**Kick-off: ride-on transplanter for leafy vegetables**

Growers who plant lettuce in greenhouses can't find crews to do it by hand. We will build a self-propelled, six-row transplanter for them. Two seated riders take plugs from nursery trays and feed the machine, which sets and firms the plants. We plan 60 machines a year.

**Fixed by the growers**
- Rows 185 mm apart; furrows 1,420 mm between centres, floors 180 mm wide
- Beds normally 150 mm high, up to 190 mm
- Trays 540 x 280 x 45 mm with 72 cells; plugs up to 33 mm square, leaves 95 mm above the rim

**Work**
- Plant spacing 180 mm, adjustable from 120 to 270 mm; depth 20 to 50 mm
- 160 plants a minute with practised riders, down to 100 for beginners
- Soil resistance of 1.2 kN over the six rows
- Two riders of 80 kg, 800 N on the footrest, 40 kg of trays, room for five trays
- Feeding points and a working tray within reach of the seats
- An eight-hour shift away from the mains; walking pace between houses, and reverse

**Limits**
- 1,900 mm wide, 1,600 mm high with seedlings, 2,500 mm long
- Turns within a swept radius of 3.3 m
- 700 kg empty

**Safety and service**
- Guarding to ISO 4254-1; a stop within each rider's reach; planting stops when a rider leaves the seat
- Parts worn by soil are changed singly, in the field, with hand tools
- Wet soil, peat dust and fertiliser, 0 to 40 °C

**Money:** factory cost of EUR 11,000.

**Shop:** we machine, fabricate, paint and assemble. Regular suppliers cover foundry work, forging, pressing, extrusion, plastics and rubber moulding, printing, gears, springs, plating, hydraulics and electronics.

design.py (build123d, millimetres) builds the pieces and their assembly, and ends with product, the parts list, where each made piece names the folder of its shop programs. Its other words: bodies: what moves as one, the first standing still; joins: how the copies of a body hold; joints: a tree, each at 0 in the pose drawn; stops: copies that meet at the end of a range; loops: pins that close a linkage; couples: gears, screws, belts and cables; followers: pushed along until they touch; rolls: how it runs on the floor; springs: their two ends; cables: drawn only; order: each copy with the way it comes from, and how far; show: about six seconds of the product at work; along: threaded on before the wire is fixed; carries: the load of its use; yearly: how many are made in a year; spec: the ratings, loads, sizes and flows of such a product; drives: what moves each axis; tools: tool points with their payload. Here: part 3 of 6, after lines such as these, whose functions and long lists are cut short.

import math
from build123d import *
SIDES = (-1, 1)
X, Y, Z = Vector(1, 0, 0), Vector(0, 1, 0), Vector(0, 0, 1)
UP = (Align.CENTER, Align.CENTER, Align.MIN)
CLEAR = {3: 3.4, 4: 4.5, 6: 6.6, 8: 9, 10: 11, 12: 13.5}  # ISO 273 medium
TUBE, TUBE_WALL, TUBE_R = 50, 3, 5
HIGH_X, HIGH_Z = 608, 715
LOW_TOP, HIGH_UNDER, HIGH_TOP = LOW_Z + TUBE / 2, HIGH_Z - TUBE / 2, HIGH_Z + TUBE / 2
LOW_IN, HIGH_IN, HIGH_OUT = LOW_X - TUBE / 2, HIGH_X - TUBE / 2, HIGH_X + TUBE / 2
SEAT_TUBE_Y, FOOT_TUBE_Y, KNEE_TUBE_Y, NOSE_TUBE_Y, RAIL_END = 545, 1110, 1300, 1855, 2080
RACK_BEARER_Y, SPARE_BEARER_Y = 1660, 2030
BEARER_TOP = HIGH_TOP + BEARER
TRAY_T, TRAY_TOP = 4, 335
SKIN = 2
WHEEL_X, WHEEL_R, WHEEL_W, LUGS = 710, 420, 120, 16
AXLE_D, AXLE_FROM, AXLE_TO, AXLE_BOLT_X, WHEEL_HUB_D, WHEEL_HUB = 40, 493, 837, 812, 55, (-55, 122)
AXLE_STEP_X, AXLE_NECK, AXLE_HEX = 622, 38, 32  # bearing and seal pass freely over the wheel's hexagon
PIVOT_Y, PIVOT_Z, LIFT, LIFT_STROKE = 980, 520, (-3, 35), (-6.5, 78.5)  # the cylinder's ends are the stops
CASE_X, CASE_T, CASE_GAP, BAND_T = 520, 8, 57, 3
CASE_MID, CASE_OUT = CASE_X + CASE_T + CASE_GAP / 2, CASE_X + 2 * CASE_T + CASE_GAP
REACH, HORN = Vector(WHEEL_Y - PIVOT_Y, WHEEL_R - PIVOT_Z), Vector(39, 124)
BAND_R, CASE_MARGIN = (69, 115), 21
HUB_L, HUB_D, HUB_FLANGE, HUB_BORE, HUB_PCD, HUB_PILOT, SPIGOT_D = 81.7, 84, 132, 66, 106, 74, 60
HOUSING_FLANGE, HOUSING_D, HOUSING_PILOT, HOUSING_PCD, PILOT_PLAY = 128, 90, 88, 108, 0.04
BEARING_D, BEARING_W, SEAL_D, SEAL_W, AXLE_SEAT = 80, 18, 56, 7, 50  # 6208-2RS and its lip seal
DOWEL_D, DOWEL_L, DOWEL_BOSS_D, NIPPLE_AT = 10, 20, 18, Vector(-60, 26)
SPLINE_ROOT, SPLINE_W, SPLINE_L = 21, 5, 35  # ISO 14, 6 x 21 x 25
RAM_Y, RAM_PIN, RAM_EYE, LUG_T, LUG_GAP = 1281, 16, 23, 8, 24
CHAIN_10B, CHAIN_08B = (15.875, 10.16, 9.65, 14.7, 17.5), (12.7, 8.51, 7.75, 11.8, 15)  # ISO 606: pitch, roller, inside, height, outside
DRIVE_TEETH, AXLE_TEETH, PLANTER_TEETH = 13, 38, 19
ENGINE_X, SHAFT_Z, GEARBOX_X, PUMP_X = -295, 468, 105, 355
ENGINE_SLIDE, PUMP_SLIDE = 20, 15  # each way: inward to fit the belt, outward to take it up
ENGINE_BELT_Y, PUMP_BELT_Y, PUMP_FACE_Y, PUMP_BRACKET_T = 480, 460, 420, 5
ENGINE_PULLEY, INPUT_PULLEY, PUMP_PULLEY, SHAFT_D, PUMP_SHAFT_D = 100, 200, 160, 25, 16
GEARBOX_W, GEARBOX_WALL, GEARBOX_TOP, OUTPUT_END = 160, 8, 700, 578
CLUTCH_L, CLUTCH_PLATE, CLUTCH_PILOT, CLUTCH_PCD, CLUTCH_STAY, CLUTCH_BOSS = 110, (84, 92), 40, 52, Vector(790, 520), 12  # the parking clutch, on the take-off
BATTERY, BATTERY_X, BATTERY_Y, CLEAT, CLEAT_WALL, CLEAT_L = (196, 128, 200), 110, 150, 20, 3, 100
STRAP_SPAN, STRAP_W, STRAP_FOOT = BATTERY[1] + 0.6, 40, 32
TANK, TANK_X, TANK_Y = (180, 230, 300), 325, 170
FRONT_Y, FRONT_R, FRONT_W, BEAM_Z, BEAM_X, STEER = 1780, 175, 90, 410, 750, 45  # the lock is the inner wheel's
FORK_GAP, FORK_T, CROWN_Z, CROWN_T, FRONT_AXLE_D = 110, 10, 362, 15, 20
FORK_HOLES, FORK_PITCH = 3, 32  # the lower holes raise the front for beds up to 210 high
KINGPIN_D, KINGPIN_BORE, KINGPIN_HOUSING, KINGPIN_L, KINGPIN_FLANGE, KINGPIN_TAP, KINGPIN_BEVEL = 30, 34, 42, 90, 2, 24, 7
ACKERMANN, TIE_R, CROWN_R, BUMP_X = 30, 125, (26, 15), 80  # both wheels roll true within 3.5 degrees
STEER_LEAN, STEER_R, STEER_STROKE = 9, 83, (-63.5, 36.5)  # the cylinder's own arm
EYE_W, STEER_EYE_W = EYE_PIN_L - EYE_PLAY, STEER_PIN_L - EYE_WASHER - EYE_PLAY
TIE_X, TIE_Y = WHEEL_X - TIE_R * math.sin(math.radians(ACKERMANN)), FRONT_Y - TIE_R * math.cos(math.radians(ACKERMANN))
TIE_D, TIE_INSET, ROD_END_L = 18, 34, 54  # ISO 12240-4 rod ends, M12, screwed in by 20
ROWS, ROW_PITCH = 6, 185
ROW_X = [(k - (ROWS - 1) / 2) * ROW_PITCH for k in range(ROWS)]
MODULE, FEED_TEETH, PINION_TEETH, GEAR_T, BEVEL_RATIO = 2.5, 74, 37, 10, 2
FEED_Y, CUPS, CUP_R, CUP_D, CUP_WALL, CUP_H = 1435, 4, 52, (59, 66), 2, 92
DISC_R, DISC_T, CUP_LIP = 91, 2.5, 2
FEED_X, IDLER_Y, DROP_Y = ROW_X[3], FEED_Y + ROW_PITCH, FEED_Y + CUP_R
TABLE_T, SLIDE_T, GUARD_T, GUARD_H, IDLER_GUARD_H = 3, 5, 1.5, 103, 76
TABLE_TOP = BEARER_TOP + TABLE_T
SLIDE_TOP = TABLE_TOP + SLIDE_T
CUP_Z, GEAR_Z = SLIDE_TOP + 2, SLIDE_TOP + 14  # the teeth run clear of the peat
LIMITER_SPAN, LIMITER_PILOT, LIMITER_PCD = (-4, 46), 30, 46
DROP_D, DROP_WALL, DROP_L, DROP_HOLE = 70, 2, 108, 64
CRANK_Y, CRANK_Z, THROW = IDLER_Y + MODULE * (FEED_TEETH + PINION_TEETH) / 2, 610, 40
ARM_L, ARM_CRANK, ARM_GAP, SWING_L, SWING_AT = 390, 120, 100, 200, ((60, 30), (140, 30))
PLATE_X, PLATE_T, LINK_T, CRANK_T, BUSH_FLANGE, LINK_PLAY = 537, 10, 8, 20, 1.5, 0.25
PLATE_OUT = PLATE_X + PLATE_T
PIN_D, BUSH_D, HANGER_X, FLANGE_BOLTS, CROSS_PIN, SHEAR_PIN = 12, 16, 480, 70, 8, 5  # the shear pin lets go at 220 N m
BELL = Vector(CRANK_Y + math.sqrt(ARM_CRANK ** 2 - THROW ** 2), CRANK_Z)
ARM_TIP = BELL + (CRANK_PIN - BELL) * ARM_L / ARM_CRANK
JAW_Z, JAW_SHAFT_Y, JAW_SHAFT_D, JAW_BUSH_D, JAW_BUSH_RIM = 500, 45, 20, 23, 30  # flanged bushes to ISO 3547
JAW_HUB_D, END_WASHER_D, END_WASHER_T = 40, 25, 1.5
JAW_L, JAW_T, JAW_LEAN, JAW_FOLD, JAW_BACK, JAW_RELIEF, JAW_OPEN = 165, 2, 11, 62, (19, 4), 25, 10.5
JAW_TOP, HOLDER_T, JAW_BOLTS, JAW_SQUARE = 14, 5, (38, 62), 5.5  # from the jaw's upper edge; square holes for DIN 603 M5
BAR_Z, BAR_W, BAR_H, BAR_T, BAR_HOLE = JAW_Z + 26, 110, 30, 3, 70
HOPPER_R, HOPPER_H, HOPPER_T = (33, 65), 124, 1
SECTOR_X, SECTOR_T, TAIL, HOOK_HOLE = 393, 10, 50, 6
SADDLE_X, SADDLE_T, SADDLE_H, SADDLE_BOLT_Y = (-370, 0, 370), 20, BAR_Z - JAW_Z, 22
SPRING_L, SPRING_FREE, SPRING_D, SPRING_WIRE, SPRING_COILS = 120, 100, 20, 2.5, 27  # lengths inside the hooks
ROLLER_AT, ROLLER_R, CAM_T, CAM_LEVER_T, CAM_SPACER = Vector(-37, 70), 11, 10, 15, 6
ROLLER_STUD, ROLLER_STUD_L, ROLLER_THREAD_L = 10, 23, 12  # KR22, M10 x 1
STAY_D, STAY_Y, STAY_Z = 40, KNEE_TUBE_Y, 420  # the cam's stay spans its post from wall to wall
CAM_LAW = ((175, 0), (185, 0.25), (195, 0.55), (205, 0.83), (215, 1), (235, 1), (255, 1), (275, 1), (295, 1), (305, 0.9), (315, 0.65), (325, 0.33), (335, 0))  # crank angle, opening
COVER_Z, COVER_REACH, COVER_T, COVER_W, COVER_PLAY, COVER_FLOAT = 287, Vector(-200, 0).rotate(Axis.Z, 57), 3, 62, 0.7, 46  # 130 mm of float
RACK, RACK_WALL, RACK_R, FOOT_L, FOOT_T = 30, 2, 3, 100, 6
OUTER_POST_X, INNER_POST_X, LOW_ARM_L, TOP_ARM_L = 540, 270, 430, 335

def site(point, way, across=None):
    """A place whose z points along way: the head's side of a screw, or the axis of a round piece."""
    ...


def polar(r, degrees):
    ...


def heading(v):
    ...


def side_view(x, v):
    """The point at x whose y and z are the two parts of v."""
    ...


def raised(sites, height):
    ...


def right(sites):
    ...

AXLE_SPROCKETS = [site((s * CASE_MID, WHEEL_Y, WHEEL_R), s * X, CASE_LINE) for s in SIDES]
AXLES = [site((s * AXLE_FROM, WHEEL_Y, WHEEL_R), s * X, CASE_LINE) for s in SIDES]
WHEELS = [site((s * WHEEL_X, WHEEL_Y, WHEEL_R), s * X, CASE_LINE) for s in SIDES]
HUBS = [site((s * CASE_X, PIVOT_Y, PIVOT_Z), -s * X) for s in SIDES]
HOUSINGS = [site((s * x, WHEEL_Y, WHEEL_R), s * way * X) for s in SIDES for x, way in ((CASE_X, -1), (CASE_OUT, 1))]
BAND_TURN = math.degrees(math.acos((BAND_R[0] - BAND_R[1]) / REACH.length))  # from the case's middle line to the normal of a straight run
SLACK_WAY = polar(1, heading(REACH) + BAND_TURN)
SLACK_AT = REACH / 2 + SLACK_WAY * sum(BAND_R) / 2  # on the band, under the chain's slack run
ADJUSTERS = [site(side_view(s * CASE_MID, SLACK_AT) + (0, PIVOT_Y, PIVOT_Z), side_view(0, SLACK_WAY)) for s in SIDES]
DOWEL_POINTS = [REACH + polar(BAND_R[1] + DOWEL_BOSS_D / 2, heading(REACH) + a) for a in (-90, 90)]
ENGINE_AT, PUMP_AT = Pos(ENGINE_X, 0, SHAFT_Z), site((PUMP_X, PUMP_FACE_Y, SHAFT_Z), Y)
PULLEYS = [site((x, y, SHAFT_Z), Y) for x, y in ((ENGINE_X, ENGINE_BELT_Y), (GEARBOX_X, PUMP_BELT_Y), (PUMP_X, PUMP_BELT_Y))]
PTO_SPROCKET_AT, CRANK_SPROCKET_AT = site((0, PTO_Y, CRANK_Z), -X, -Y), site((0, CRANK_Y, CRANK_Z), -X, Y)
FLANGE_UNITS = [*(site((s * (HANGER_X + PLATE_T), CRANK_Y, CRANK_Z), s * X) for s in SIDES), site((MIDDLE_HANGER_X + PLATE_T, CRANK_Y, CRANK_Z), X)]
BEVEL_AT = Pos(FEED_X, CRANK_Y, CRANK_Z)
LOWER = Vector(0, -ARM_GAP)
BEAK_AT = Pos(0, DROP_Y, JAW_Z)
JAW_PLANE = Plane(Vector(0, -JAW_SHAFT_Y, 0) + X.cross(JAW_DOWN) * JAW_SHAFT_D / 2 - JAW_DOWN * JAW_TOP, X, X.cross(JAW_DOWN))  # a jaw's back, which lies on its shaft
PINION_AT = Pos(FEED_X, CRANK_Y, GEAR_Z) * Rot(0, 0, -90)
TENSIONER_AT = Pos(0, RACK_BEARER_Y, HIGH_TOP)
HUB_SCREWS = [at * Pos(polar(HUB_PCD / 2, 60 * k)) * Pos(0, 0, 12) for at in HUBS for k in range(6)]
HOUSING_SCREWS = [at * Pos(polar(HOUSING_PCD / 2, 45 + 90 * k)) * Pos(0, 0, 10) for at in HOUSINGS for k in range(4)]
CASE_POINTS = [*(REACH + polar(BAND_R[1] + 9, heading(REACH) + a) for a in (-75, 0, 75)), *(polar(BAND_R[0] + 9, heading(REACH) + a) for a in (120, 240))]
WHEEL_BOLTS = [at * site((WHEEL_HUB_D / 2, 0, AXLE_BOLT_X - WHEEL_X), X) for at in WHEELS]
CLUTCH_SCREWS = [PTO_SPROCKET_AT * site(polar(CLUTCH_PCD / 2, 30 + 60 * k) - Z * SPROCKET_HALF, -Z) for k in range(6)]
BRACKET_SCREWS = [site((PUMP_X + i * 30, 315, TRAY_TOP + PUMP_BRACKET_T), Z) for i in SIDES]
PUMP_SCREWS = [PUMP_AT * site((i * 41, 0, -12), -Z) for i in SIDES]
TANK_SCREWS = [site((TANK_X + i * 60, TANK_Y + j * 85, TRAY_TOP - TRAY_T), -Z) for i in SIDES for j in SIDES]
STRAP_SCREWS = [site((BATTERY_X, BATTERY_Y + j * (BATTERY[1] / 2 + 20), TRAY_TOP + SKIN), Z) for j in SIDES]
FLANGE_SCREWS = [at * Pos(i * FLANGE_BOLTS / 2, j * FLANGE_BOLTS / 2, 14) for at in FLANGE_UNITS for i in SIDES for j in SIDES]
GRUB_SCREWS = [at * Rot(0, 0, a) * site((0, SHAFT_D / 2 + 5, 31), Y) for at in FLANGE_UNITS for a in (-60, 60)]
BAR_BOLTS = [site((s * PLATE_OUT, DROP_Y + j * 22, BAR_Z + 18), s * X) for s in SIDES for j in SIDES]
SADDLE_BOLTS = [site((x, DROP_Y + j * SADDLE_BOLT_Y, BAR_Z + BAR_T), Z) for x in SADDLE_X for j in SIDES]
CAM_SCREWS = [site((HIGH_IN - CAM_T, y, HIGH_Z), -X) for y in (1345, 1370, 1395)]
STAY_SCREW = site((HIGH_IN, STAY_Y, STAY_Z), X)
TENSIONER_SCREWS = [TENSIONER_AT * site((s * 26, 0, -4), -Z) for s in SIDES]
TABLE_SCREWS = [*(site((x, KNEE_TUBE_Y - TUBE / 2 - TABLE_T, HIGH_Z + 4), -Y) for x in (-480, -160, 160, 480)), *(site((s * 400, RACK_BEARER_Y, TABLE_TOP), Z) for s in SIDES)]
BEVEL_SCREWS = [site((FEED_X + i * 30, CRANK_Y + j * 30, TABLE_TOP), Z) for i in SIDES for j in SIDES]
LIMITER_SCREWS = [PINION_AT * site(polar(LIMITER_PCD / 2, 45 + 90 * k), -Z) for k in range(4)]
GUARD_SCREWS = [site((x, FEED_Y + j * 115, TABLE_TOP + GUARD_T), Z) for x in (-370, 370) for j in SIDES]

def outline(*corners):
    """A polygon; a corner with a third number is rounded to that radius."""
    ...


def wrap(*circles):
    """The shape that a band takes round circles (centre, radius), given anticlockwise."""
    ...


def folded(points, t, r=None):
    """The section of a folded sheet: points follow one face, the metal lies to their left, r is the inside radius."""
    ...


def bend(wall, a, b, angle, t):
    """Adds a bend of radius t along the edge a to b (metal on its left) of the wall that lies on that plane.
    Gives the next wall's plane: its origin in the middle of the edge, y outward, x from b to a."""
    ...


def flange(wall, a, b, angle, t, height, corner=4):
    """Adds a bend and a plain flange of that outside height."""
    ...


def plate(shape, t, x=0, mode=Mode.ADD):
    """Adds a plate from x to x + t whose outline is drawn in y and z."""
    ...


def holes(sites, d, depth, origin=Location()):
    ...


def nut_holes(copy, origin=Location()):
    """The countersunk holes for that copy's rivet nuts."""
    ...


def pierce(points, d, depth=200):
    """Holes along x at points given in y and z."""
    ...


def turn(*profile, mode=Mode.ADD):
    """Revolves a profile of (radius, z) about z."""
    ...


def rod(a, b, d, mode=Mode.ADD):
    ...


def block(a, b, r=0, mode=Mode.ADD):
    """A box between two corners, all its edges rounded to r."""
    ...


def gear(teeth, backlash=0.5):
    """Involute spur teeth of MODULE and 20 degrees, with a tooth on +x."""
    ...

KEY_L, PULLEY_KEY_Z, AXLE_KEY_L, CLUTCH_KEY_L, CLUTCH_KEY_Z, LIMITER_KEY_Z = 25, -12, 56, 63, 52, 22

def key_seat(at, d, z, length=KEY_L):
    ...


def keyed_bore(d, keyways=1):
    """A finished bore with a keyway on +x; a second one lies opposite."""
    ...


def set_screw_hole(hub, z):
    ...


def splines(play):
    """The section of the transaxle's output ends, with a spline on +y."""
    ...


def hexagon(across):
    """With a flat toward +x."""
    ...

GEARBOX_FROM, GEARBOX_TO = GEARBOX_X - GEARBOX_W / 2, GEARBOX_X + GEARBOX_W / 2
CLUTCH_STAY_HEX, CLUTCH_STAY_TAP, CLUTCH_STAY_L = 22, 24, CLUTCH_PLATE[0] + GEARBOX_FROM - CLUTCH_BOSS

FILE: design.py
CLUTCH_STUD_AT = site(side_view(GEARBOX_FROM - CLUTCH_BOSS - 15, CLUTCH_STAY), -X)


def make_clutch_stay():
    """A pillar on a stud in the transaxle; it keeps the clutch's plate from turning."""
    with BuildPart() as stay:
        with BuildSketch():
            RegularPolygon(CLUTCH_STAY_HEX / 2, 6, major_radius=False)
        extrude(amount=CLUTCH_STAY_L)
        holes([site((0, 0, 0), -Z), site((0, 0, CLUTCH_STAY_L), Z)], 10, CLUTCH_STAY_TAP)
    return stay.part


def make_pump():
    with BuildPart() as pump:
        extrude(wrap(((-41, 0), 11), ((0, -8), 27), ((41, 0), 11), ((0, 8), 27)), -12)  # SAE AA flange
        block((-31, -42, -88), (31, 42, -10), 8)
        Cylinder(25.35, 4.5, align=UP)
        for s in SIDES:
            rod((s * 16, -40, -55), (s * 16, -58, -55), 20)
        rod((0, 0, -40), (0, 0, 5), PUMP_SHAFT_D + 0.06, Mode.SUBTRACT)
        holes(PUMP_SCREWS, CLEAR[8], 13, PUMP_AT)
    return pump.part


def make_pump_shaft():
    with BuildPart() as shaft:
        rod((0, 0, -39.9), (0, 0, PUMP_BELT_Y + 10 - PUMP_FACE_Y), PUMP_SHAFT_D)
        key_seat(PUMP_AT.inverse() * PULLEYS[2], PUMP_SHAFT_D, PULLEY_KEY_Z)
    return shaft.part


def make_pump_bracket():
    t = PUMP_BRACKET_T
    with BuildPart() as bracket:
        plate(folded([(295, TRAY_TOP), (PUMP_FACE_Y + t, TRAY_TOP), (PUMP_FACE_Y + t, SHAFT_Z + 45)], t, 6), 116, PUMP_X - 58)
        holes(raised([PUMP_AT], t), 51, t + 1)  # SAE AA pilot, 50.8
        nut_holes("Pump bracket-1")
        with BuildSketch(Plane.XY.offset(TRAY_TOP)):
            with Locations(*[tuple(at.position)[:2] for at in BRACKET_SCREWS]):
                SlotCenterToCenter(2 * PUMP_SLIDE, CLEAR[8])  # it slides to tighten the belt
        extrude(amount=t, mode=Mode.SUBTRACT)
    return bracket.part


def make_oil_tank():
    w, d, h = TANK
    with BuildPart() as tank:
        block((-w / 2, -d / 2, 0), (w / 2, d / 2, h), 8)
        block((2 - w / 2, 2 - d / 2, 2), (w / 2 - 2, d / 2 - 2, h - 2), 6, Mode.SUBTRACT)
        rod((0, -50, h - 1), (0, -50, h + 35), 56)  # filler and breather
        for x in (-40, 24):
            rod((x, d / 2 - 1, h - 50), (x, d / 2 + 16, h - 50), 22)
        with GridLocations(120, 170, 2, 2):
            Cylinder(10, 18, align=UP)
        holes(TANK_SCREWS, 8, 19, Pos(TANK_X, TANK_Y, TRAY_TOP))
    return tank.part


def make_battery():
    w, d, h = BATTERY
    with BuildPart() as battery:
        block((-w / 2, -d / 2, 0), (w / 2, d / 2, h), 5)
        for s in SIDES:
            rod((s * 75, 35, h), (s * 75, 35, h + 18), 17)
    return battery.part


def make_fuse_clamp():
    """It caps the plus post; the origin is the post's top."""
    with BuildPart() as clamp:
        rod((0, 0, -17), (0, 0, 6), 30)
        block((-10, 8, -16), (10, 48, 6), 2)  # the fuse's holder
        rod((0, 0, -17), (0, 0, 0), 17, Mode.SUBTRACT)
    return clamp.part


def make_battery_strap():
    y, h = STRAP_SPAN / 2, BATTERY[2]
    with BuildPart() as strap:
        plate(folded([(-y - STRAP_FOOT, 0), (-y, 0), (-y, h), (y, h), (y, 0), (y + STRAP_FOOT, 0)], SKIN), STRAP_W, -STRAP_W / 2)
        holes(STRAP_SCREWS, CLEAR[6], 3, Pos(BATTERY_X, BATTERY_Y, TRAY_TOP))
    return strap.part


# Final drives, lift and wheels

def pitch_radius(chain, teeth):
    return chain[0] / 2 / math.sin(math.pi / teeth)


def sprocket(chain, teeth):
    """Adds a toothed plate with a gap on +x."""
    r, seat, t, step = pitch_radius(chain, teeth), 0.505 * chain[1], 0.93 * chain[2], 360 / teeth
    edges = []
    for k in range(teeth):
        turned = lambda x, y, a=k * step: Vector(x, y).rotate(Axis.Z, a)
        low, high = (r - seat * math.cos(1.1), seat * math.sin(1.1)), (r + 0.3 * chain[1], 0.43 * chain[0])
        edges += [Edge.make_line(turned(high[0], -high[1]), turned(low[0], -low[1])), Edge.make_three_point_arc(turned(low[0], -low[1]), turned(r - seat, 0), turned(*low)),
                  Edge.make_line(turned(*low), turned(*high)), Edge.make_line(turned(*high), turned(high[0], -high[1], (k + 1) * step))]
    extrude(Face(Wire(edges)), t / 2, both=True)


def make_drive_sprocket():
    end = OUTPUT_END - CASE_MID
    with BuildPart() as part:
        sprocket(CHAIN_10B, DRIVE_TEETH)
        rod((0, 0, end - SPLINE_L), (0, 0, end), 46)
        extrude(splines(0.04), SPLINE_L, both=True, mode=Mode.SUBTRACT)
        set_screw_hole(46, 14)
    return part.part


def make_axle_sprocket():
    with BuildPart() as part:
        sprocket(CHAIN_10B, AXLE_TEETH)
        Cylinder(38, AXLE_KEY_L + 3)
        keyed_bore(AXLE_SEAT, 2)
        set_screw_hole(76, 14)
    return part.part


def make_take_off_sprocket():
    with BuildPart() as part:
        sprocket(CHAIN_08B, PLANTER_TEETH)
        Cylinder(CLUTCH_PILOT / 2, 20, mode=Mode.SUBTRACT)
        holes(CLUTCH_SCREWS, CLEAR[6], 10, PTO_SPROCKET_AT)
    return part.part


def make_crank_sprocket():
    with BuildPart() as part:
        sprocket(CHAIN_08B, PLANTER_TEETH)
        Cylinder(23, 24, align=UP)
        Cylinder(SHAFT_D / 2, 100, mode=Mode.SUBTRACT)
        rod((0, -30, 15), (0, 30, 15), SHEAR_PIN, Mode.SUBTRACT)
    return part.part


def make_chain(chain, first, second, distance):
    """A closed roller chain round sprockets at the origin and on +x."""
    # Its side plates are drawn as two bands
    pitch, roller, inside, height, outside = chain
    r, q = pitch_radius(chain, first), pitch_radius(chain, second)
    normal = math.degrees(math.acos((r - q) / distance))
    small = [polar(r, 180 - k * 360 / first) for k in range(int((180 - normal) * first / 360) + 1)]
    large = [Vector(distance, 0) + polar(q, k * 360 / second) for k in range(int(normal * second / 360) + 1)]
    a, b = polar(r, normal), Vector(distance, 0) + polar(q, normal)
    lead, tail = pitch - (small[-1] - a).length, pitch - (large[-1] - b).length
    run = (b - a).length - lead - tail
    count = round(run / pitch)
    half = small + large + [a + (b - a).normalized() * (lead + run * k / count) for k in range(count + 1)]
    with BuildPart() as part:
        with BuildSketch(Plane.XY.offset(inside / 2), Plane.XY.offset(-outside / 2)):
            add(wrap(((0, 0), r + height / 2), ((distance, 0), q + height / 2)))
            add(wrap(((0, 0), r - height / 2), ((distance, 0), q - height / 2)), mode=Mode.SUBTRACT)
        extrude(amount=(outside - inside) / 2)
        with Locations(*half, *[(p.X, -p.Y) for p in half if abs(p.Y) > 1e-6]):
            Cylinder(roller / 2, inside)
    return part.part


def make_tensioner():
    # Its sprung shoe presses the planter chain's slack run down; the shoe is drawn fixed and the chain straight
    shoe = CRANK_Z + pitch_radius(CHAIN_08B, PLANTER_TEETH) + CHAIN_08B[3] / 2 + 0.1 - HIGH_TOP
    with BuildPart() as tensioner:
        block((-36, -18, -4), (36, 18, 0))
        block((-12, -22, -56), (12, 22, -2))
        plate(outline((-18, -50), (-36, shoe + 16, 4), (-22, shoe, 30), (22, shoe, 30), (36, shoe + 16, 4), (18, -50)), 18, -9)
        holes(TENSIONER_SCREWS, CLEAR[6], 5, TENSIONER_AT)
    return tensioner.part


def case_plate():
    """Adds what the two plates of a chain case share; the origin is the case's pivot. The case is greased, and shut on liquid gasket."""
    plate(wrap((REACH, BAND_R[1] + CASE_MARGIN), ((0, 0), BAND_R[0] + CASE_MARGIN), (HORN, 22)), CASE_T)
    pierce([REACH], HOUSING_PILOT)
    pierce([REACH + polar(HOUSING_PCD / 2, 45 + 90 * k) for k in range(4)], 8)


def make_case_inner_plate():
    with BuildPart() as part:
        case_plate()
        pierce([(0, 0)], HUB_PILOT)
        pierce(DOWEL_POINTS, DOWEL_D)
        pierce([polar(HUB_PCD / 2, 60 * k) for k in range(6)], 8)
        pierce(CASE_POINTS, 8)
        pierce([HORN], 12)
    return part.part


def make_case_outer_plate():
    with BuildPart() as part:
        case_plate()
        pierce(CASE_POINTS, CLEAR[8])
        pierce([HORN], RAM_PIN + 0.2)
        pierce([NIPPLE_AT], 6)
    return part.part


def make_case_band():
    normal = heading(REACH) - BAND_TURN
    seam = REACH / 2 + polar(sum(BAND_R) / 2, normal)
    with BuildPart() as band:
        with BuildSketch(Plane.YZ):
            add(wrap((REACH, BAND_R[1]), ((0, 0), BAND_R[0])))
            add(wrap((REACH, BAND_R[1] - BAND_T), ((0, 0), BAND_R[0] - BAND_T)), mode=Mode.SUBTRACT)
            with Locations(seam):
                Rectangle(20, 0.6, rotation=normal, mode=Mode.SUBTRACT)  # welded shut
        extrude(amount=CASE_GAP)
        holes(ADJUSTERS[1:], CLEAR[10], BAND_T + 1, Pos(CASE_X + CASE_T, PIVOT_Y, PIVOT_Z))
    return band.part


def make_dowel_boss():
    """Welded into the case's cover; the two dowels keep the axle's bearings in line."""
    with BuildPart() as boss:
        Cylinder(DOWEL_BOSS_D / 2, CASE_GAP, align=UP)
        holes([site((0, 0, 0), -Z)], DOWEL_D + 0.03, DOWEL_L)
    return boss.part


ADJUSTER_OUT, WELD_NUT_H = 44, 8


def make_chain_adjuster():
    # Screwed in, its shoe lifts the slack run; the shoe is drawn wound back and the chain straight
    r, q = [pitch_radius(CHAIN_10B, teeth) + CHAIN_10B[3] / 2 for teeth in (DRIVE_TEETH, AXLE_TEETH)]
    run = polar(1, heading(REACH) + math.degrees(math.acos((r - q) / REACH.length)))
    face = (r + 1.5 - SLACK_AT.dot(run)) / SLACK_WAY.dot(run)
    with BuildPart() as adjuster:
        plate(outline((-26, face + 10), (-26, face + 5), (0, face, 60), (26, face + 5), (26, face + 10)), 24, -12)
        rod((0, 0, face + 8), (0, 0, ADJUSTER_OUT), 10)
        socket(5, ADJUSTER_OUT, 5)
    return adjuster.part


HORN_SLEEVE_L = (CASE_GAP - RAM_EYE) / 2 - 0.2


def make_horn_sleeve():
    r, q = RAM_PIN / 2 + 0.25, 12
    with BuildPart() as sleeve:
        turn((r, 0), (q, 0), (q, HORN_SLEEVE_L), (r, HORN_SLEEVE_L))
    return sleeve.part


def make_pivot_hub():
    r, q, f, pilot = HUB_BORE / 2, HUB_D / 2, HUB_FLANGE / 2, (HUB_PILOT - PILOT_PLAY) / 2
    with BuildPart() as hub:
        turn((r + 1, -CASE_T), (pilot - 0.5, -CASE_T), (pilot, 0.5 - CASE_T), (pilot, 0), (f - 1, 0), (f, 1), (f, 11), (f - 1, 12), (q, 12), (q, HUB_L - 1), (q - 1, HUB_L),
             (r + 1, HUB_L), (r, HUB_L - 1), (r, 1 - CASE_T))
        holes(HUB_SCREWS[:6], CLEAR[8], 13, HUBS[0])
    return hub.part


def make_bearing_housing():
    """The seat is H7 for a 6208: the housing slides over a bearing that is already pressed on the axle."""
    seat, seal, f, q, pilot, floor = (BEARING_D + 0.02) / 2, SEAL_D / 2, HOUSING_FLANGE / 2, HOUSING_D / 2, (HOUSING_PILOT - PILOT_PLAY) / 2, BEARING_W - 4
    end = BEARING_W + SEAL_W + 1
    with BuildPart() as housing:
        turn((seat + 0.5, -4), (pilot - 0.5, -4), (pilot, -3.5), (pilot, 0), (f - 1, 0), (f, 1), (f, 9), (f - 1, 10), (q, 10), (q, end - 1), (q - 1, end),
             (seal + 1, end), (seal, end - 1), (seal, floor + 2), (36, floor + 2), (36, floor), (seat, floor), (seat, -3.5))
        holes(HOUSING_SCREWS[:4], CLEAR[8], 11, HOUSINGS[0])
    return housing.part


BALL_PITCH_R, BALL_R, RING_PARTING = (AXLE_D + BEARING_D) / 4, 6, 33


def make_bearing_outer_ring():
    with BuildPart() as outer:
        turn((RING_PARTING, 0), (BEARING_D / 2, 0), (BEARING_D / 2, BEARING_W), (RING_PARTING, BEARING_W))
        with Locations((0, 0, BEARING_W / 2)):
            Torus(BALL_PITCH_R, BALL_R + 0.03, mode=Mode.SUBTRACT)
    return outer.part


def make_bearing_inner_ring():
    # Its balls, which hold the outer ring by its groove, are drawn as one band
    with BuildPart() as inner:
        turn((AXLE_D / 2, 0), (RING_PARTING - 0.05, 0), (RING_PARTING - 0.05, BEARING_W), (AXLE_D / 2, BEARING_W))
        with Locations((0, 0, BEARING_W / 2)):
            Torus(BALL_PITCH_R, BALL_R)
    return inner.part


AXLE_SHIM = 0.5  # chosen at assembly, so that the bearings aren't pinched
AXLE_SHOULDERS = (CASE_X + 4 - AXLE_FROM, CASE_OUT - 4 - AXLE_SHIM - AXLE_FROM)
AXLE_HEX_Z, AXLE_L = WHEEL_X + WHEEL_HUB[0] - AXLE_FROM, AXLE_TO - AXLE_FROM
AXLE_KEYS = [at * Rot(0, 0, a) for at in AXLE_SPROCKETS for a in (0, 180)]


def axle_blank():
    r, q, neck, (a, b), step = AXLE_D / 2, AXLE_SEAT / 2, AXLE_NECK / 2, AXLE_SHOULDERS, AXLE_STEP_X - AXLE_FROM
    with BuildPart() as blank:
        turn((0, 0), (r - 1, 0), (r, 2), (r, a), (q - 0.5, a), (q, a + 0.5), (q, b - 0.5), (q - 0.5, b), (r, b), (r, step), (neck, step + 3), (neck, AXLE_L - 4), (neck - 4, AXLE_L), (0, AXLE_L))
    return blank.part


def make_axle():
    """Two keys take the sprocket's torque, the hexagon gives it to the wheel; the cross bolt only keeps the wheel on."""
    with BuildPart() as axle:
        add(axle_blank())
        for at in AXLE_KEYS[:2]:
            key_seat(AXLES[0].inverse() * at, AXLE_SEAT, 0, AXLE_KEY_L)
        with BuildSketch(Plane.XY.offset(AXLE_HEX_Z)):
            Circle(AXLE_D)
            add(hexagon(AXLE_HEX), mode=Mode.SUBTRACT)
        extrude(amount=AXLE_L, mode=Mode.SUBTRACT)
        holes(WHEEL_BOLTS[:1], 12.5, WHEEL_HUB_D, AXLES[0])
    return axle.part


def make_rear_wheel():
    r, (inner, outer) = WHEEL_HUB_D / 2, WHEEL_HUB
    with BuildPart() as wheel:
        turn((320, -14, 6), (335, -14), (335, 14), (320, 14, 6))
        turn((0, inner), (r, inner), (r, -4), (90, -4), (90, 4), (r, 4), (r, outer, 2), (0, outer))
        for k in range(6):
            rod(polar(60, 60 * k), polar(326, 60 * k), 22)
        extrude(hexagon(AXLE_HEX + 0.2), 200, both=True, mode=Mode.SUBTRACT)
        holes(WHEEL_BOLTS[:1], 12.5, WHEEL_HUB_D + 1, WHEELS[0])
    return wheel.part


def make_rear_tyre():
    half = WHEEL_W / 2
    rows = ((345, 30, -40, 14), (384, half - 4, -48, 12), (WHEEL_R, half, -7, 7))  # radius, reach to the side, from and to round the wheel
    with BuildPart() as tyre:
        turn((335, -22, 4), (360, -30, 15), (390, -22, 16), (390, 22, 16), (360, 30, 15), (335, 22, 4))
        paddles = [Solid.make_loft([Wire.make_polygon([(r, a, -s * 8), (r, a + 0.6 * (b - a), s * w), (r, b, s * w), (r, b, -s * 8)]) for r, w, a, b in rows], True) for s in SIDES]
        add([paddles[k % 2].rotate(Axis.Z, 180 * k / LUGS) for k in range(2 * LUGS)])
    return tyre.part


def barrel_length(pin, stroke):
    return pin + 60 + stroke[1] - stroke[0]


def make_ram_barrel(tube_d, rod_d, stroke, pin, eye):
    """The base pin lies along z at the origin, the rod points to +x, the G1/4 ports to +y."""
    length = barrel_length(pin, stroke)
    with BuildPart() as barrel:
        Cylinder(pin, eye)
        block((0, -0.6 * pin, -eye / 2), (pin + 14, 0.6 * pin, eye / 2))
        rod((pin + 12, 0, 0), (length, 0, 0), tube_d)
        for x in (pin + 26, length - 30):
            rod((x, 0, 0), (x, tube_d / 2 + 12, 0), 19)
        rod((pin + 20, 0, 0), (length - 20, 0, 0), tube_d - 10, Mode.SUBTRACT)
        rod((length - 21, 0, 0), (length, 0, 0), rod_d + 0.06, Mode.SUBTRACT)
        Cylinder(pin / 2 + 0.04, eye, mode=Mode.SUBTRACT)
    return barrel.part


def make_ram_rod(tube_d, rod_d, stroke, length, pin, eye):
    piston_at = pin + 20 - stroke[0]
    with BuildPart() as part:
        rod((piston_at, 0, 0), (length - 0.8 * pin, 0, 0), rod_d)
        rod((piston_at, 0, 0), (piston_at + 20, 0, 0), tube_d - 10.06)
        with Locations((length, 0, 0)):
            Cylinder(pin, eye)
            Cylinder(pin / 2 + 0.04, eye, mode=Mode.SUBTRACT)
    return part.part

# Steering

def make_fork_crown():
    """The right one as drawn; the left one is the same plate turned over."""
    half, tie, ram = FORK_GAP / 2 + FORK_T + 6, polar(TIE_R, -90 - ACKERMANN), polar(STEER_R, STEER_LEAN - 90)
    with BuildPart() as crown:
        with BuildSketch():
            RectangleRounded(2 * half, 64, 8)
            for eye in (tie, ram):
                add(wrap(((0, 0), CROWN_R[0]), (eye, CROWN_R[1])))
            Circle(KINGPIN_D / 2 + 0.1, mode=Mode.SUBTRACT)
            with Locations(tie):
                Circle(5, mode=Mode.SUBTRACT)
            with Locations(ram):
                Circle(6, mode=Mode.SUBTRACT)
        extrude(amount=CROWN_T)
    return crown.part


def outer_lock():
    """How far the outer fork has turned when the inner one is at full lock."""
    gap = Vector(2 * WHEEL_X, 0) - polar(TIE_R, ACKERMANN + STEER - 90)
    turned = heading(gap) + 180 + math.degrees(math.acos((gap.length ** 2 + TIE_R ** 2 - (2 * TIE_X) ** 2) / (2 * gap.length * TIE_R)))
    return round(turned - 270 + ACKERMANN, 2)


def make_fork_leg():
    foot = -26 - (FORK_HOLES - 1) * FORK_PITCH
    with BuildPart() as leg:
        plate(outline((-22, foot, 20), (22, foot, 20), (30, CROWN_Z - FRONT_R), (-30, CROWN_Z - FRONT_R)), FORK_T)
        pierce([(0, -k * FORK_PITCH) for k in range(FORK_HOLES)], FRONT_AXLE_D + 0.3)
    return leg.part


KINGPIN_TOP = CROWN_T + 2 * KINGPIN_FLANGE + KINGPIN_L + 0.2


def make_kingpin():
    """The bevel at its foot is the groove for the weld, which is laid from under the crown."""
    r, top = KINGPIN_D / 2 - 0.02, KINGPIN_TOP
    with BuildPart() as pin:
        turn((0, 0), (r - KINGPIN_BEVEL, 0), (r, KINGPIN_BEVEL), (r, top - 1), (r - 1, top), (6, top), (6, top - KINGPIN_TAP), (0, top - KINGPIN_TAP))
    return pin.part


def make_front_rim():
    with BuildPart() as rim:
        turn((14, -50), (24, -50), (24, -3), (84, -3), (84, -30), (97, -36), (97, -33), (88, -28), (88, 28), (97, 33), (97, 36), (84, 30), (84, 3), (24, 3), (24, 50), (14, 50))
    return rim.part


def make_front_tyre():
    half = FRONT_W / 2
    with BuildPart() as tyre:
        turn((88, -28), (97, -33), (130, -half - 2, 40), (FRONT_R - 5, -half + 6, 22), (FRONT_R - 5, half - 6, 22), (130, half + 2, 40), (97, 33), (88, 28))
        turn((FRONT_R - 8, -6), (FRONT_R, -5), (FRONT_R, 5), (FRONT_R - 8, 6))
        for s in SIDES:
            with PolarLocations(FRONT_R - 9, 20, 9 * (s > 0)):
                with Locations((0, 0, s * 22)):
                    Box(15, 16, 26)
    return tyre.part


def make_front_bearings():
    with BuildPart() as sleeve:
        h = FORK_GAP / 2
        turn((10.03, -h), (17, -h), (17, -50.1), (13.97, -50.1), (13.97, 50.1), (17, 50.1), (17, h), (10.03, h))
    return sleeve.part


def make_tie_rod():
    half = TIE_X - TIE_INSET
    with BuildPart() as part:
        rod((-half, 0, 0), (half, 0, 0), TIE_D)
        holes([site((s * half, 0, 0), s * X) for s in SIDES], 12, 28)
    return part.part


def make_rod_end():
    with BuildPart() as eye:
        Cylinder(16, 12)
        Cylinder(8.5, EYE_W)
        rod((12, 0, 0), (ROD_END_L, 0, 0), 12)
        Cylinder(PIN_D / 2 + 0.02, EYE_W, mode=Mode.SUBTRACT)
    return eye.part


# Planter

CRANKSHAFT_PINS = [-PLATE_OUT + CRANK_T / 2, -15, FEED_X + 60, PLATE_OUT - CRANK_T / 2]  # cranks, sprocket (a shear pin) and bevel gearbox


def make_crankshaft():
    with BuildPart() as shaft:
        rod((-PLATE_OUT, 0, 0), (PLATE_OUT, 0, 0), SHAFT_D)
        holes([site((x, SHAFT_D / 2, 0), Y) for x in CRANKSHAFT_PINS[::3]], CROSS_PIN, SHAFT_D + 1)
        for x, d in zip(CRANKSHAFT_PINS[1:3], (SHEAR_PIN, CROSS_PIN)):
            holes([site((x, 0, SHAFT_D / 2), Z)], d, SHAFT_D + 1)
    return shaft.part


def make_crank():
    with BuildPart() as crank:
        plate(outline((-25, -25, 20), (25, -25, 20), (25, 18, 30), (14, THROW + 16, 12), (-14, THROW + 16, 12), (-25, 18, 30)), CRANK_T)
        pierce([(0, 0)], SHAFT_D + 0.02)
        pierce([(0, THROW)], 10)
        holes([site((CRANK_T / 2, 25, 0), Y)], CROSS_PIN, 51)
    return crank.part


def make_flange_unit():
    with BuildPart() as housing:
        with BuildSketch():
            RectangleRounded(95, 95, 12)
        extrude(amount=14)
        with Locations((0, 0, 14)):
            Cone(34, 31, 13, align=UP)
        rod((0, 30, 20), (0, 40, 20), 7)  # grease nipple
        Cylinder(33.7 / 2 + 0.05, 60, mode=Mode.SUBTRACT)
        holes(FLANGE_SCREWS[:4], 12, 15, FLANGE_UNITS[0])
    return housing.part


def make_flange_ring():
    with BuildPart() as inner:
        turn((SHAFT_D / 2, 1.7), (33.7 / 2, 1.7), (33.7 / 2, 35.8), (SHAFT_D / 2, 35.8))
        holes(GRUB_SCREWS[:2], 6, 8, FLANGE_UNITS[0])
    return inner.part


def link(*eyes):
    """Adds a link along y through eyes (distance, outside radius), each reamed for a bush."""
    rims = [((d, 0), r) for d, r in eyes]
    plate(wrap(*rims, *rims[-2:0:-1]), LINK_T)
    pierce([(d, 0) for d, r in eyes], BUSH_D)


def make_lift_arm():
    with BuildPart() as arm:
        link((0, 16), (ARM_CRANK, 23), (ARM_L, 16))
    return arm.part


def make_level_link():
    with BuildPart() as part:
        link((0, 15), (ARM_L, 15))
    return part.part


def make_swing_link():
    with BuildPart() as part:
        link((0, 16), (SWING_L, 16))
    return part.part


def make_bell_plate():
    with BuildPart() as bell:
        plate(wrap((LOWER, 17), (SWING_AT[1], 17), (SWING_AT[0], 17), ((0, 0), 17)), PLATE_T)
        pierce([(0, 0), LOWER, *SWING_AT], 10)
    return bell.part


def make_end_plate():
    tip, w = ARM_TIP - Vector(DROP_Y, JAW_Z), JAW_SHAFT_Y + 19
    with BuildPart() as part:
        plate(outline((-w, -19, 16), (w, -19, 16), (w, 55, 20), (tip.X + 20, 110, 40), (tip.X + 18, tip.Y + 17, 15), (tip.X - 18, tip.Y + 17, 15), (tip.X - 20, 110, 40), (-w, 55, 20)), PLATE_T)
        pierce([tip, tip + LOWER], 10)
        pierce([(f * JAW_SHAFT_Y, 0) for f in SIDES], JAW_BUSH_D)
        holes(right(BAR_BOLTS), CLEAR[8], 11, BEAK_AT * Pos(PLATE_X, 0, 0))
    return part.part


def make_beak_bar():
    x, y = PLATE_X - 2 * BAR_T, BAR_W / 2 - 2 * BAR_T
    with BuildPart() as bar:
        extrude(outline((-x, -y), (x, -y), (x, y), (-x, y)), BAR_T)
        for a, b in (((2 - x, -y), (x - 2, -y)), ((x - 2, y), (2 - x, y)), ((x, 2 - y), (x, y - 2)), ((-x, y - 2), (-x, 2 - y))):
            flange(Plane.XY, a, b, 90, BAR_T, BAR_H)
        holes([Pos(row, 0, BAR_T) for row in ROW_X], BAR_HOLE, BAR_T + 1)
        holes(BAR_BOLTS, CLEAR[8], PLATE_T + BAR_T + 1, Pos(0, DROP_Y, BAR_Z))
        holes(SADDLE_BOLTS, CLEAR[6], BAR_T + 1, Pos(0, DROP_Y, BAR_Z))
    return bar.part


def make_jaw_saddle():
    """Half of a split bearing that carries both rock shafts between two rows."""
    w = JAW_SHAFT_Y + 18
    with BuildPart() as saddle:
        plate(outline((-w, 0), (w, 0), (w, SADDLE_H, 10), (-w, SADDLE_H, 10)), SADDLE_T, -SADDLE_T / 2)
        pierce([(f * JAW_SHAFT_Y, 0) for f in SIDES], JAW_SHAFT_D + 0.6)
        holes([Pos(0, j * SADDLE_BOLT_Y, SADDLE_H) for j in SIDES], CLEAR[6], SADDLE_H + 1)
    return saddle.part


def make_hopper():
    """A plain cone that runs out over the jaws, with no ledge for a plug to lodge on."""
    with BuildPart() as hopper:
        revolve(Plane.XZ * folded([(HOPPER_R[0], 0), (HOPPER_R[1], HOPPER_H)], HOPPER_T), Axis.Z)
    return hopper.part


def jaw_squares(plane, t):
    with BuildSketch(mode=Mode.PRIVATE) as squares:
        with Locations(*[(0, y) for y in JAW_BOLTS]):
            Rectangle(JAW_SQUARE, JAW_SQUARE)
    extrude(plane * squares.sketch, t, dir=plane.z_dir, mode=Mode.SUBTRACT)


def make_jaw_holder():
    """A tab welded under the rock shaft; its jaw is a wear part, and is bolted to it."""
    top, end = JAW_TOP + math.sqrt(HOLDER_T * (JAW_SHAFT_D - HOLDER_T)), JAW_BOLTS[1] + 11
    with BuildPart() as holder:
        extrude(outline((-18, top), (18, top), (11, end, 6), (-11, end, 6)), HOLDER_T)
        jaw_squares(Plane.XY, HOLDER_T)
    return holder.part


def make_jaw():
    """The rear half of a beak, about the beak's middle at the height of the rock shafts; its back lies on its shaft."""
    back, (top, tip) = JAW_PLANE, JAW_BACK
    with BuildPart() as jaw:
        extrude(back * outline((-top, 0), (top, 0), (tip, JAW_L), (-tip, JAW_L)), JAW_T, dir=back.z_dir)
        jaw_squares(back, JAW_T)
        for a, b in (((top, 0), (tip, JAW_L)), ((-tip, JAW_L), (-top, 0))):
            wing, half = bend(back, a, b, JAW_FOLD, JAW_T), math.hypot(top - tip, JAW_L) / 2
            reach = lambda u: -(wing.from_local_coords((u, 0, JAW_T)).Y + 0.05) / wing.y_dir.Y  # as far as the other jaw
            ends = [u - math.copysign(JAW_RELIEF, u) * (wing.from_local_coords((u, 0, 0)).Z > 0) for u in (half, -half)]  # the upper corners clear each other as the jaws open
            extrude(wing * outline((-half, 0), (half, 0), *[(u, reach(u)) for u in ends]), JAW_T, dir=wing.z_dir)
    return jaw.part


JAW_SHAFT_END = PLATE_OUT + 2


def jaw_shaft(extra):
    """Adds a rock shaft with an M6 hole in each plain end."""
    rod((-JAW_SHAFT_END, 0, 0), (JAW_SHAFT_END + extra, 0, 0), JAW_SHAFT_D)
    holes([site((s * JAW_SHAFT_END, 0, 0), s * X) for s in SIDES if s < 0 or not extra], 6, 16)


def make_front_jaw_shaft():
    with BuildPart() as shaft:
        jaw_shaft(0)
    return shaft.part


ROLLER_WAY = side_view(0, ROLLER_AT).normalized()
CAM_PIN_AT = site(X * CAM_LEVER_T / 2 + X.cross(ROLLER_WAY) * JAW_HUB_D / 2, X.cross(ROLLER_WAY))


def make_rear_jaw_shaft():
    with BuildPart() as shaft:
        jaw_shaft(CAM_SPACER + CAM_LEVER_T)
        holes([Pos(JAW_SHAFT_END + CAM_SPACER, 0, 0) * CAM_PIN_AT], CROSS_PIN, JAW_HUB_D + 1)
    return shaft.part


def sector(first):
    """Adds a toothed sector with its spring tail; first is the angle of a tooth."""
    edge = JAW_SHAFT_Y - SPRING_L / 2
    with BuildSketch(mode=Mode.PRIVATE) as shape:
        add(gear(round(2 * JAW_SHAFT_Y / MODULE), 0.3), rotation=first)
        add(outline((0, 0), polar(60, first - 25), polar(65, first - 5), polar(60, first + 15)), mode=Mode.INTERSECT)
        add(wrap(((0, 0), JAW_HUB_D / 2), (polar(34, first - 17), 6), (polar(34, first + 7), 6)))
        add(outline((10, -8), (-13, 6), (edge - 14, -28, 20), (edge - 9, -TAIL), (edge, -TAIL), (edge, 14 - TAIL, 4)))
        with Locations((edge - 3, -TAIL)):
            Circle(7.2)
    plate(shape.sketch, SECTOR_T)
    pierce([(0, 0)], JAW_SHAFT_D + 0.2)
    pierce([(edge - 3, -TAIL)], HOOK_HOLE)  # the spring's hook bears on the near edge of this hole


def make_rear_sector():
    with BuildPart() as part:
        sector(10)
    return part.part


def make_front_sector():
    with BuildPart() as part:
        sector(5)
    return part.part


def make_jaw_spring():
    with BuildPart() as spring:
        Cylinder(SPRING_D / 2, SPRING_L, align=UP)
        Cylinder(SPRING_D / 2 - SPRING_WIRE, SPRING_L, align=UP, mode=Mode.SUBTRACT)
    return spring.part


def make_cam_lever():
    with BuildPart() as lever:
        plate(wrap(((0, 0), JAW_HUB_D / 2), (ROLLER_AT, 16)), CAM_LEVER_T)
        pierce([(0, 0)], JAW_SHAFT_D + 0.02)
        pierce([ROLLER_AT], ROLLER_STUD + 0.02)  # H7 for the KR22's plain stud
        holes([CAM_PIN_AT], CROSS_PIN, JAW_HUB_D + 1)
    return lever.part


def make_cam_follower():
    with BuildPart() as follower:
        # Its ring turns on needles; drawn as one piece
        turn((0, -ROLLER_STUD_L), (ROLLER_STUD / 2, -ROLLER_STUD_L), (ROLLER_STUD / 2, 0), (8.5, 0), (8.5, 0.6), (ROLLER_R, 0.6), (ROLLER_R, 12.6), (8.5, 12.6), (8.5, 13.2), (0, 13.2))
        socket(5, 13.2, 5)
    return follower.part


def beak_shift(crank):
    """How far the beak bar is from the top of its stroke, in y and z, when the crank has turned so far."""
    pin, foot = Vector(CRANK_Y, CRANK_Z) + polar(THROW, 90 - crank), BELL - Vector(0, SWING_L)
    gap = (pin - foot).length
    bell = foot + polar(SWING_L, heading(pin - foot) - math.degrees(math.acos((SWING_L ** 2 + gap ** 2 - ARM_CRANK ** 2) / (2 * SWING_L * gap))))
    return bell + (pin - bell) * ARM_L / ARM_CRANK - ARM_TIP


def make_jaw_cam():
    """Its face follows the roller up the rear half of the beaks' loop; on the way down the roller passes clear."""
    path = [Vector(DROP_Y - JAW_SHAFT_Y, JAW_Z) + beak_shift(crank) + ROLLER_AT.rotate(Axis.Z, -JAW_OPEN * part) for crank, part in CAM_LAW]
    face = [p + Z.cross(path[min(k + 1, len(path) - 1)] - path[max(k - 1, 0)]).normalized() * ROLLER_R for k, p in enumerate(path)]
    rear, front = CAM_SCREWS[0].position.Y - 12, CAM_SCREWS[-1].position.Y + 12
    with BuildPart() as cam:
        with BuildSketch(Plane.YZ):
            with BuildLine():
                for k in range(0, len(face) - 2, 2):
                    ThreePointArc(*face[k:k + 3])
                Polyline(face[-1], (front, face[-1].Y + 60), (front, HIGH_TOP - 5), (rear, HIGH_TOP - 5), (rear, 600), (STAY_Y - STAY_D / 2, 520), (STAY_Y - STAY_D / 2, 370), (rear + 22, face[0].Y - 28),
                         face[0] + Vector(6, -28), face[0] + Vector(6, -6), face[0])
            make_face()
        extrude(amount=CAM_T)
        holes(CAM_SCREWS, CLEAR[6], CAM_T + 1, Pos(HIGH_IN - CAM_T, 0, 0))
        holes([STAY_SCREW], CLEAR[8], CAM_T + 1, Pos(HIGH_IN - CAM_T, 0, 0))
    return cam.part


# Feed

FEED_STUDS = [*(Pos(x, FEED_Y, TABLE_TOP) for x in ROW_X), Pos(FEED_X, IDLER_Y, TABLE_TOP)]
DROPS = [Pos(x, DROP_Y, BEARER_TOP) for x in ROW_X]
STUD_L, PINION_D = 30, 16
FEED_BUSH_L, WEB_Z, WEB_T = STUD_L - SLIDE_T - 0.5, GEAR_Z + GEAR_T - CUP_Z, (1.2, 2.4)


def make_feed_table():
    wall, rear = Plane.XY.offset(BEARER_TOP), KNEE_TUBE_Y - TUBE / 2 + TABLE_T
    foot = OUTER_POST_X - FOOT_L / 2 - 4  # it roofs the planter's links, round the rack's feet
    half = [(HIGH_OUT - 1, rear, 6), (HIGH_OUT - 1, RACK_BEARER_Y - 26, 6), (foot, RACK_BEARER_Y - 26, 4), (foot, RACK_BEARER_Y + 26, 4), (570, RACK_BEARER_Y + 26, 6), (570, 1815, 10)]
    with BuildPart() as table:
        extrude(wall * outline(*half, *[(-x, *rest) for x, *rest in half[::-1]]), TABLE_T)
        flange(wall, (-520, rear), (520, rear), -90, TABLE_T, TABLE_TOP - HIGH_Z + 10)
        holes(raised(DROPS, TABLE_T), DROP_HOLE, 4)
        holes(FEED_STUDS, 10.2, 4)
        holes([Pos(FEED_X, CRANK_Y, TABLE_TOP)], 30, 4)
        holes(TABLE_SCREWS + BEVEL_SCREWS, CLEAR[6], 4)
        nut_holes("Feed table-1")
    return table.part


def make_drop_tube():
    with BuildPart() as part:
        rod((0, 0, -DROP_L), (0, 0, 0), DROP_D)
        rod((0, 0, -DROP_L), (0, 0, 0), DROP_D - 2 * DROP_WALL, Mode.SUBTRACT)
    return part.part


def make_slide_sheet():
    origin, x, y = Pos(0, FEED_Y, TABLE_TOP), ROW_X[-1] + 97, 97
    with BuildPart() as sheet:
        extrude(outline((-x, -y, 20), (x, -y, 20), (x, y, 20), (FEED_X + 70, y, 10), (FEED_X + 70, ROW_PITCH + 70, 30), (FEED_X - 70, ROW_PITCH + 70, 30), (FEED_X - 70, y, 10), (-x, y, 20)), SLIDE_T)
        holes(raised(DROPS, TABLE_T + SLIDE_T), DROP_HOLE, SLIDE_T + 1, origin)
        with BuildSketch():  # one stud holds it; at the others it is free to grow, by 3 mm at 40 K
            with Locations((FEED_X, 0)):
                Circle(PIN_D / 2 + 0.2)
            with Locations(*[(row, 0) for row in ROW_X if row != FEED_X], Pos(FEED_X, ROW_PITCH) * Rot(0, 0, 90)):
                SlotCenterToCenter(7, PIN_D + 0.4)
        extrude(amount=SLIDE_T, mode=Mode.SUBTRACT)
    return sheet.part


def cup_bore():
    """The room in a cup, widest at its rounded mouth."""
    foot, mouth = CUP_D[0] / 2, CUP_D[1] / 2
    with BuildPart(mode=Mode.PRIVATE) as bore:
        turn((0, 0), (foot, 0), (mouth, CUP_H, CUP_LIP), (mouth + 2 * CUP_LIP, CUP_H), (mouth + 2 * CUP_LIP, CUP_H + 1), (0, CUP_H + 1))
    return bore.part


def make_carousel():
    """Open-bottomed cups under a smooth disc; the plugs ride on the slide sheet until their cup comes to the drop tube. Its webs rest on the gear."""
    foot, mouth = CUP_D[0] / 2 + CUP_WALL, CUP_D[1] / 2 + CUP_WALL
    with BuildPart() as carousel:
        with Locations((0, 0, CUP_H - DISC_T)):
            Cylinder(DISC_R, DISC_T, align=UP)
        with PolarLocations(CUP_R, CUPS, 90):
            Cone(foot, mouth, CUP_H, align=UP)
        for k in range(CUPS):
            web = Plane.XZ * outline((-WEB_T[0] / 2, WEB_Z), (WEB_T[0] / 2, WEB_Z), (WEB_T[1] / 2, CUP_H), (-WEB_T[1] / 2, CUP_H))
            extrude(Rot(0, 0, 360 * (k + 0.5) / CUPS) * Pos(CUP_R * math.cos(math.pi / CUPS), 0) * web, 8, both=True)
        with PolarLocations(CUP_R, CUPS, 90):
            add(cup_bore(), mode=Mode.SUBTRACT)
    return carousel.part


def make_carousel_gear():
    """The cups hang through it, and it drives them by their walls."""
    with BuildPart() as part:
        extrude(gear(FEED_TEETH), GEAR_T)
        Cylinder(BUSH_D / 2, 3 * GEAR_T, mode=Mode.SUBTRACT)
        with PolarLocations(CUP_R, CUPS):
            Cylinder(CUP_D[0] / 2 + CUP_WALL + 1.1, 3 * GEAR_T, mode=Mode.SUBTRACT)
    return part.part


def make_idler_gear():
    with BuildPart() as idler:
        extrude(gear(FEED_TEETH), GEAR_T)
        Cylinder(BUSH_D / 2, 3 * GEAR_T, mode=Mode.SUBTRACT)
    return idler.part


def make_idler_bush():
    """It carries the idler, or a carousel's gear, above the slide sheet."""
    bore, seat, shoulder = PIN_D / 2 + 0.025, BUSH_D / 2 + 0.04, GEAR_Z - SLIDE_TOP
    with BuildPart() as bush:
        turn((bore, 0), (11, 0), (11, shoulder), (seat, shoulder), (seat, FEED_BUSH_L - 0.5), (seat - 0.5, FEED_BUSH_L), (bore, FEED_BUSH_L))
    return bush.part


def make_torque_limiter():
    """A jam lifts its balls out of their seats at 6 N m, a fifth of what the teeth bear; they drop back in one place only, so the cups keep their timing."""
    # It is drawn engaged, and solid
    (low, high), pilot = LIMITER_SPAN, LIMITER_PILOT / 2
    with BuildPart() as limiter:
        turn((0, low), (pilot, low), (pilot, GEAR_T), (30, GEAR_T), (30, 26), (27, 26), (27, high - 7), (21, high - 7), (21, high), (0, high))
        keyed_bore(PINION_D)
        holes(LIMITER_SCREWS, 6, 24, PINION_AT)
    return limiter.part


def make_feed_pinion():
    with BuildPart() as pinion:
        extrude(gear(PINION_TEETH), GEAR_T)
        Cylinder(LIMITER_PILOT / 2 + 0.1, 3 * GEAR_T, mode=Mode.SUBTRACT)
        holes(LIMITER_SCREWS, CLEAR[6], GEAR_T + 1, PINION_AT)
    return pinion.part


def make_bevel_case():
    top = BEARER_TOP - CRANK_Z
    with BuildPart() as case:
        block((-48, -48, -48), (48, 48, 56), 8)
        rod((0, 0, 50), (0, 0, top), 50)
        block((-42, -42, top - 14), (42, 42, top))
        block((-42, -42, -42), (42, 42, 50), mode=Mode.SUBTRACT)
        rod((-50, 0, 0), (50, 0, 0), 38.06, Mode.SUBTRACT)
        rod((0, 0, 40), (0, 0, top), 22.06, Mode.SUBTRACT)
        holes(BEVEL_SCREWS, 6, 18, BEVEL_AT)
    return case.part


def make_bevel_input():
    with BuildPart() as shaft:
        rod((-48, 0, 0), (72, 0, 0), 38)
        with Locations(site((-41.8, 0, 0), X)):
            Cone(28, 22, 14, align=UP)
        rod((-48, 0, 0), (72, 0, 0), SHAFT_D + 0.02, Mode.SUBTRACT)
        holes([site((CRANKSHAFT_PINS[2] - FEED_X, 0, 19), Z)], CROSS_PIN, 39)
    return shaft.part


def make_bevel_output():
    seat, end = [GEAR_Z - CRANK_Z + z for z in LIMITER_SPAN]
    with BuildPart() as shaft:
        turn((0, 24.4), (31, 24.4), (41, 28.7), (41, 49.8), (11, 49.8), (11, seat), (PINION_D / 2, seat), (PINION_D / 2, end), (0, end))
        key_seat(BEVEL_AT.inverse() * PINION_AT, PINION_D, LIMITER_KEY_Z)
        holes([Pos(0, 0, end)], 6, 14)
    return shaft.part


GUARD_Y, IDLER_GUARD_X = 104, 101  # half their widths


def make_gear_guard():
    """It shuts in gears and cups, and laps over the carousels' discs: only the cups' mouths are open, and no edge passes near them."""
    t = GUARD_T
    top, x, y, drop = Plane.XY.offset(GUARD_H - t), ROW_X[-1] + GUARD_Y - 2 * t, GUARD_Y - 2 * t, GUARD_H - 4 * t
    with BuildPart() as guard:
        extrude(top * outline((-x, -y), (x, -y), (x, y), (-x, y)), t)
        for a, b in (((1 - x, -y), (x - 1, -y)), ((x - 1, y), (1 - x, y))):
            wall = bend(top, a, b, -90, t)
            extrude(wall * outline((1 - x, 0), (x - 1, 0), (x - 1, drop), (1 - x, drop)), t, dir=wall.z_dir)
            flange(wall, (x - 1, drop), (1 - x, drop), 90, t, 23)
        for a, b in (((x, 1 - y), (x, y - 1)), ((-x, y - 1), (-x, 1 - y))):
            flange(top, a, b, -90, t, GUARD_H - 2)
        block((FEED_X - IDLER_GUARD_X - 0.5, y, -1), (FEED_X + IDLER_GUARD_X + 0.5, y + 40, GEAR_Z + GEAR_T + 6 - TABLE_TOP), mode=Mode.SUBTRACT)
        holes([Pos(row, 0, GUARD_H) for row in ROW_X], 2 * DISC_R - 7, 3)
        holes(GUARD_SCREWS, CLEAR[6], 3, Pos(0, FEED_Y, TABLE_TOP))
    return guard.part


def make_idler_guard():
    """It carries the gear guard on over idler, pinion and torque limiter."""
    top, x, rear, front = Plane.XY.offset(IDLER_GUARD_H - GUARD_T), IDLER_GUARD_X - 2 * GUARD_T, GUARD_Y, CRANK_Y - FEED_Y + 51
    with BuildPart() as guard:
        extrude(top * outline((-x, rear), (x, rear), (x, front), (-x, front)), GUARD_T)
        for a, b in (((x, rear), (x, front - 1)), ((x - 1, front), (1 - x, front)), ((-x, front - 1), (-x, rear))):
            flange(top, a, b, -90, GUARD_T, IDLER_GUARD_H - 0.5, 2)
    return guard.part


# Covering wheels and levelling roller

COVER_LINE = heading(COVER_REACH)
COVER_FLOOR = 15  # from the arm's middle line to the inside of its bridge
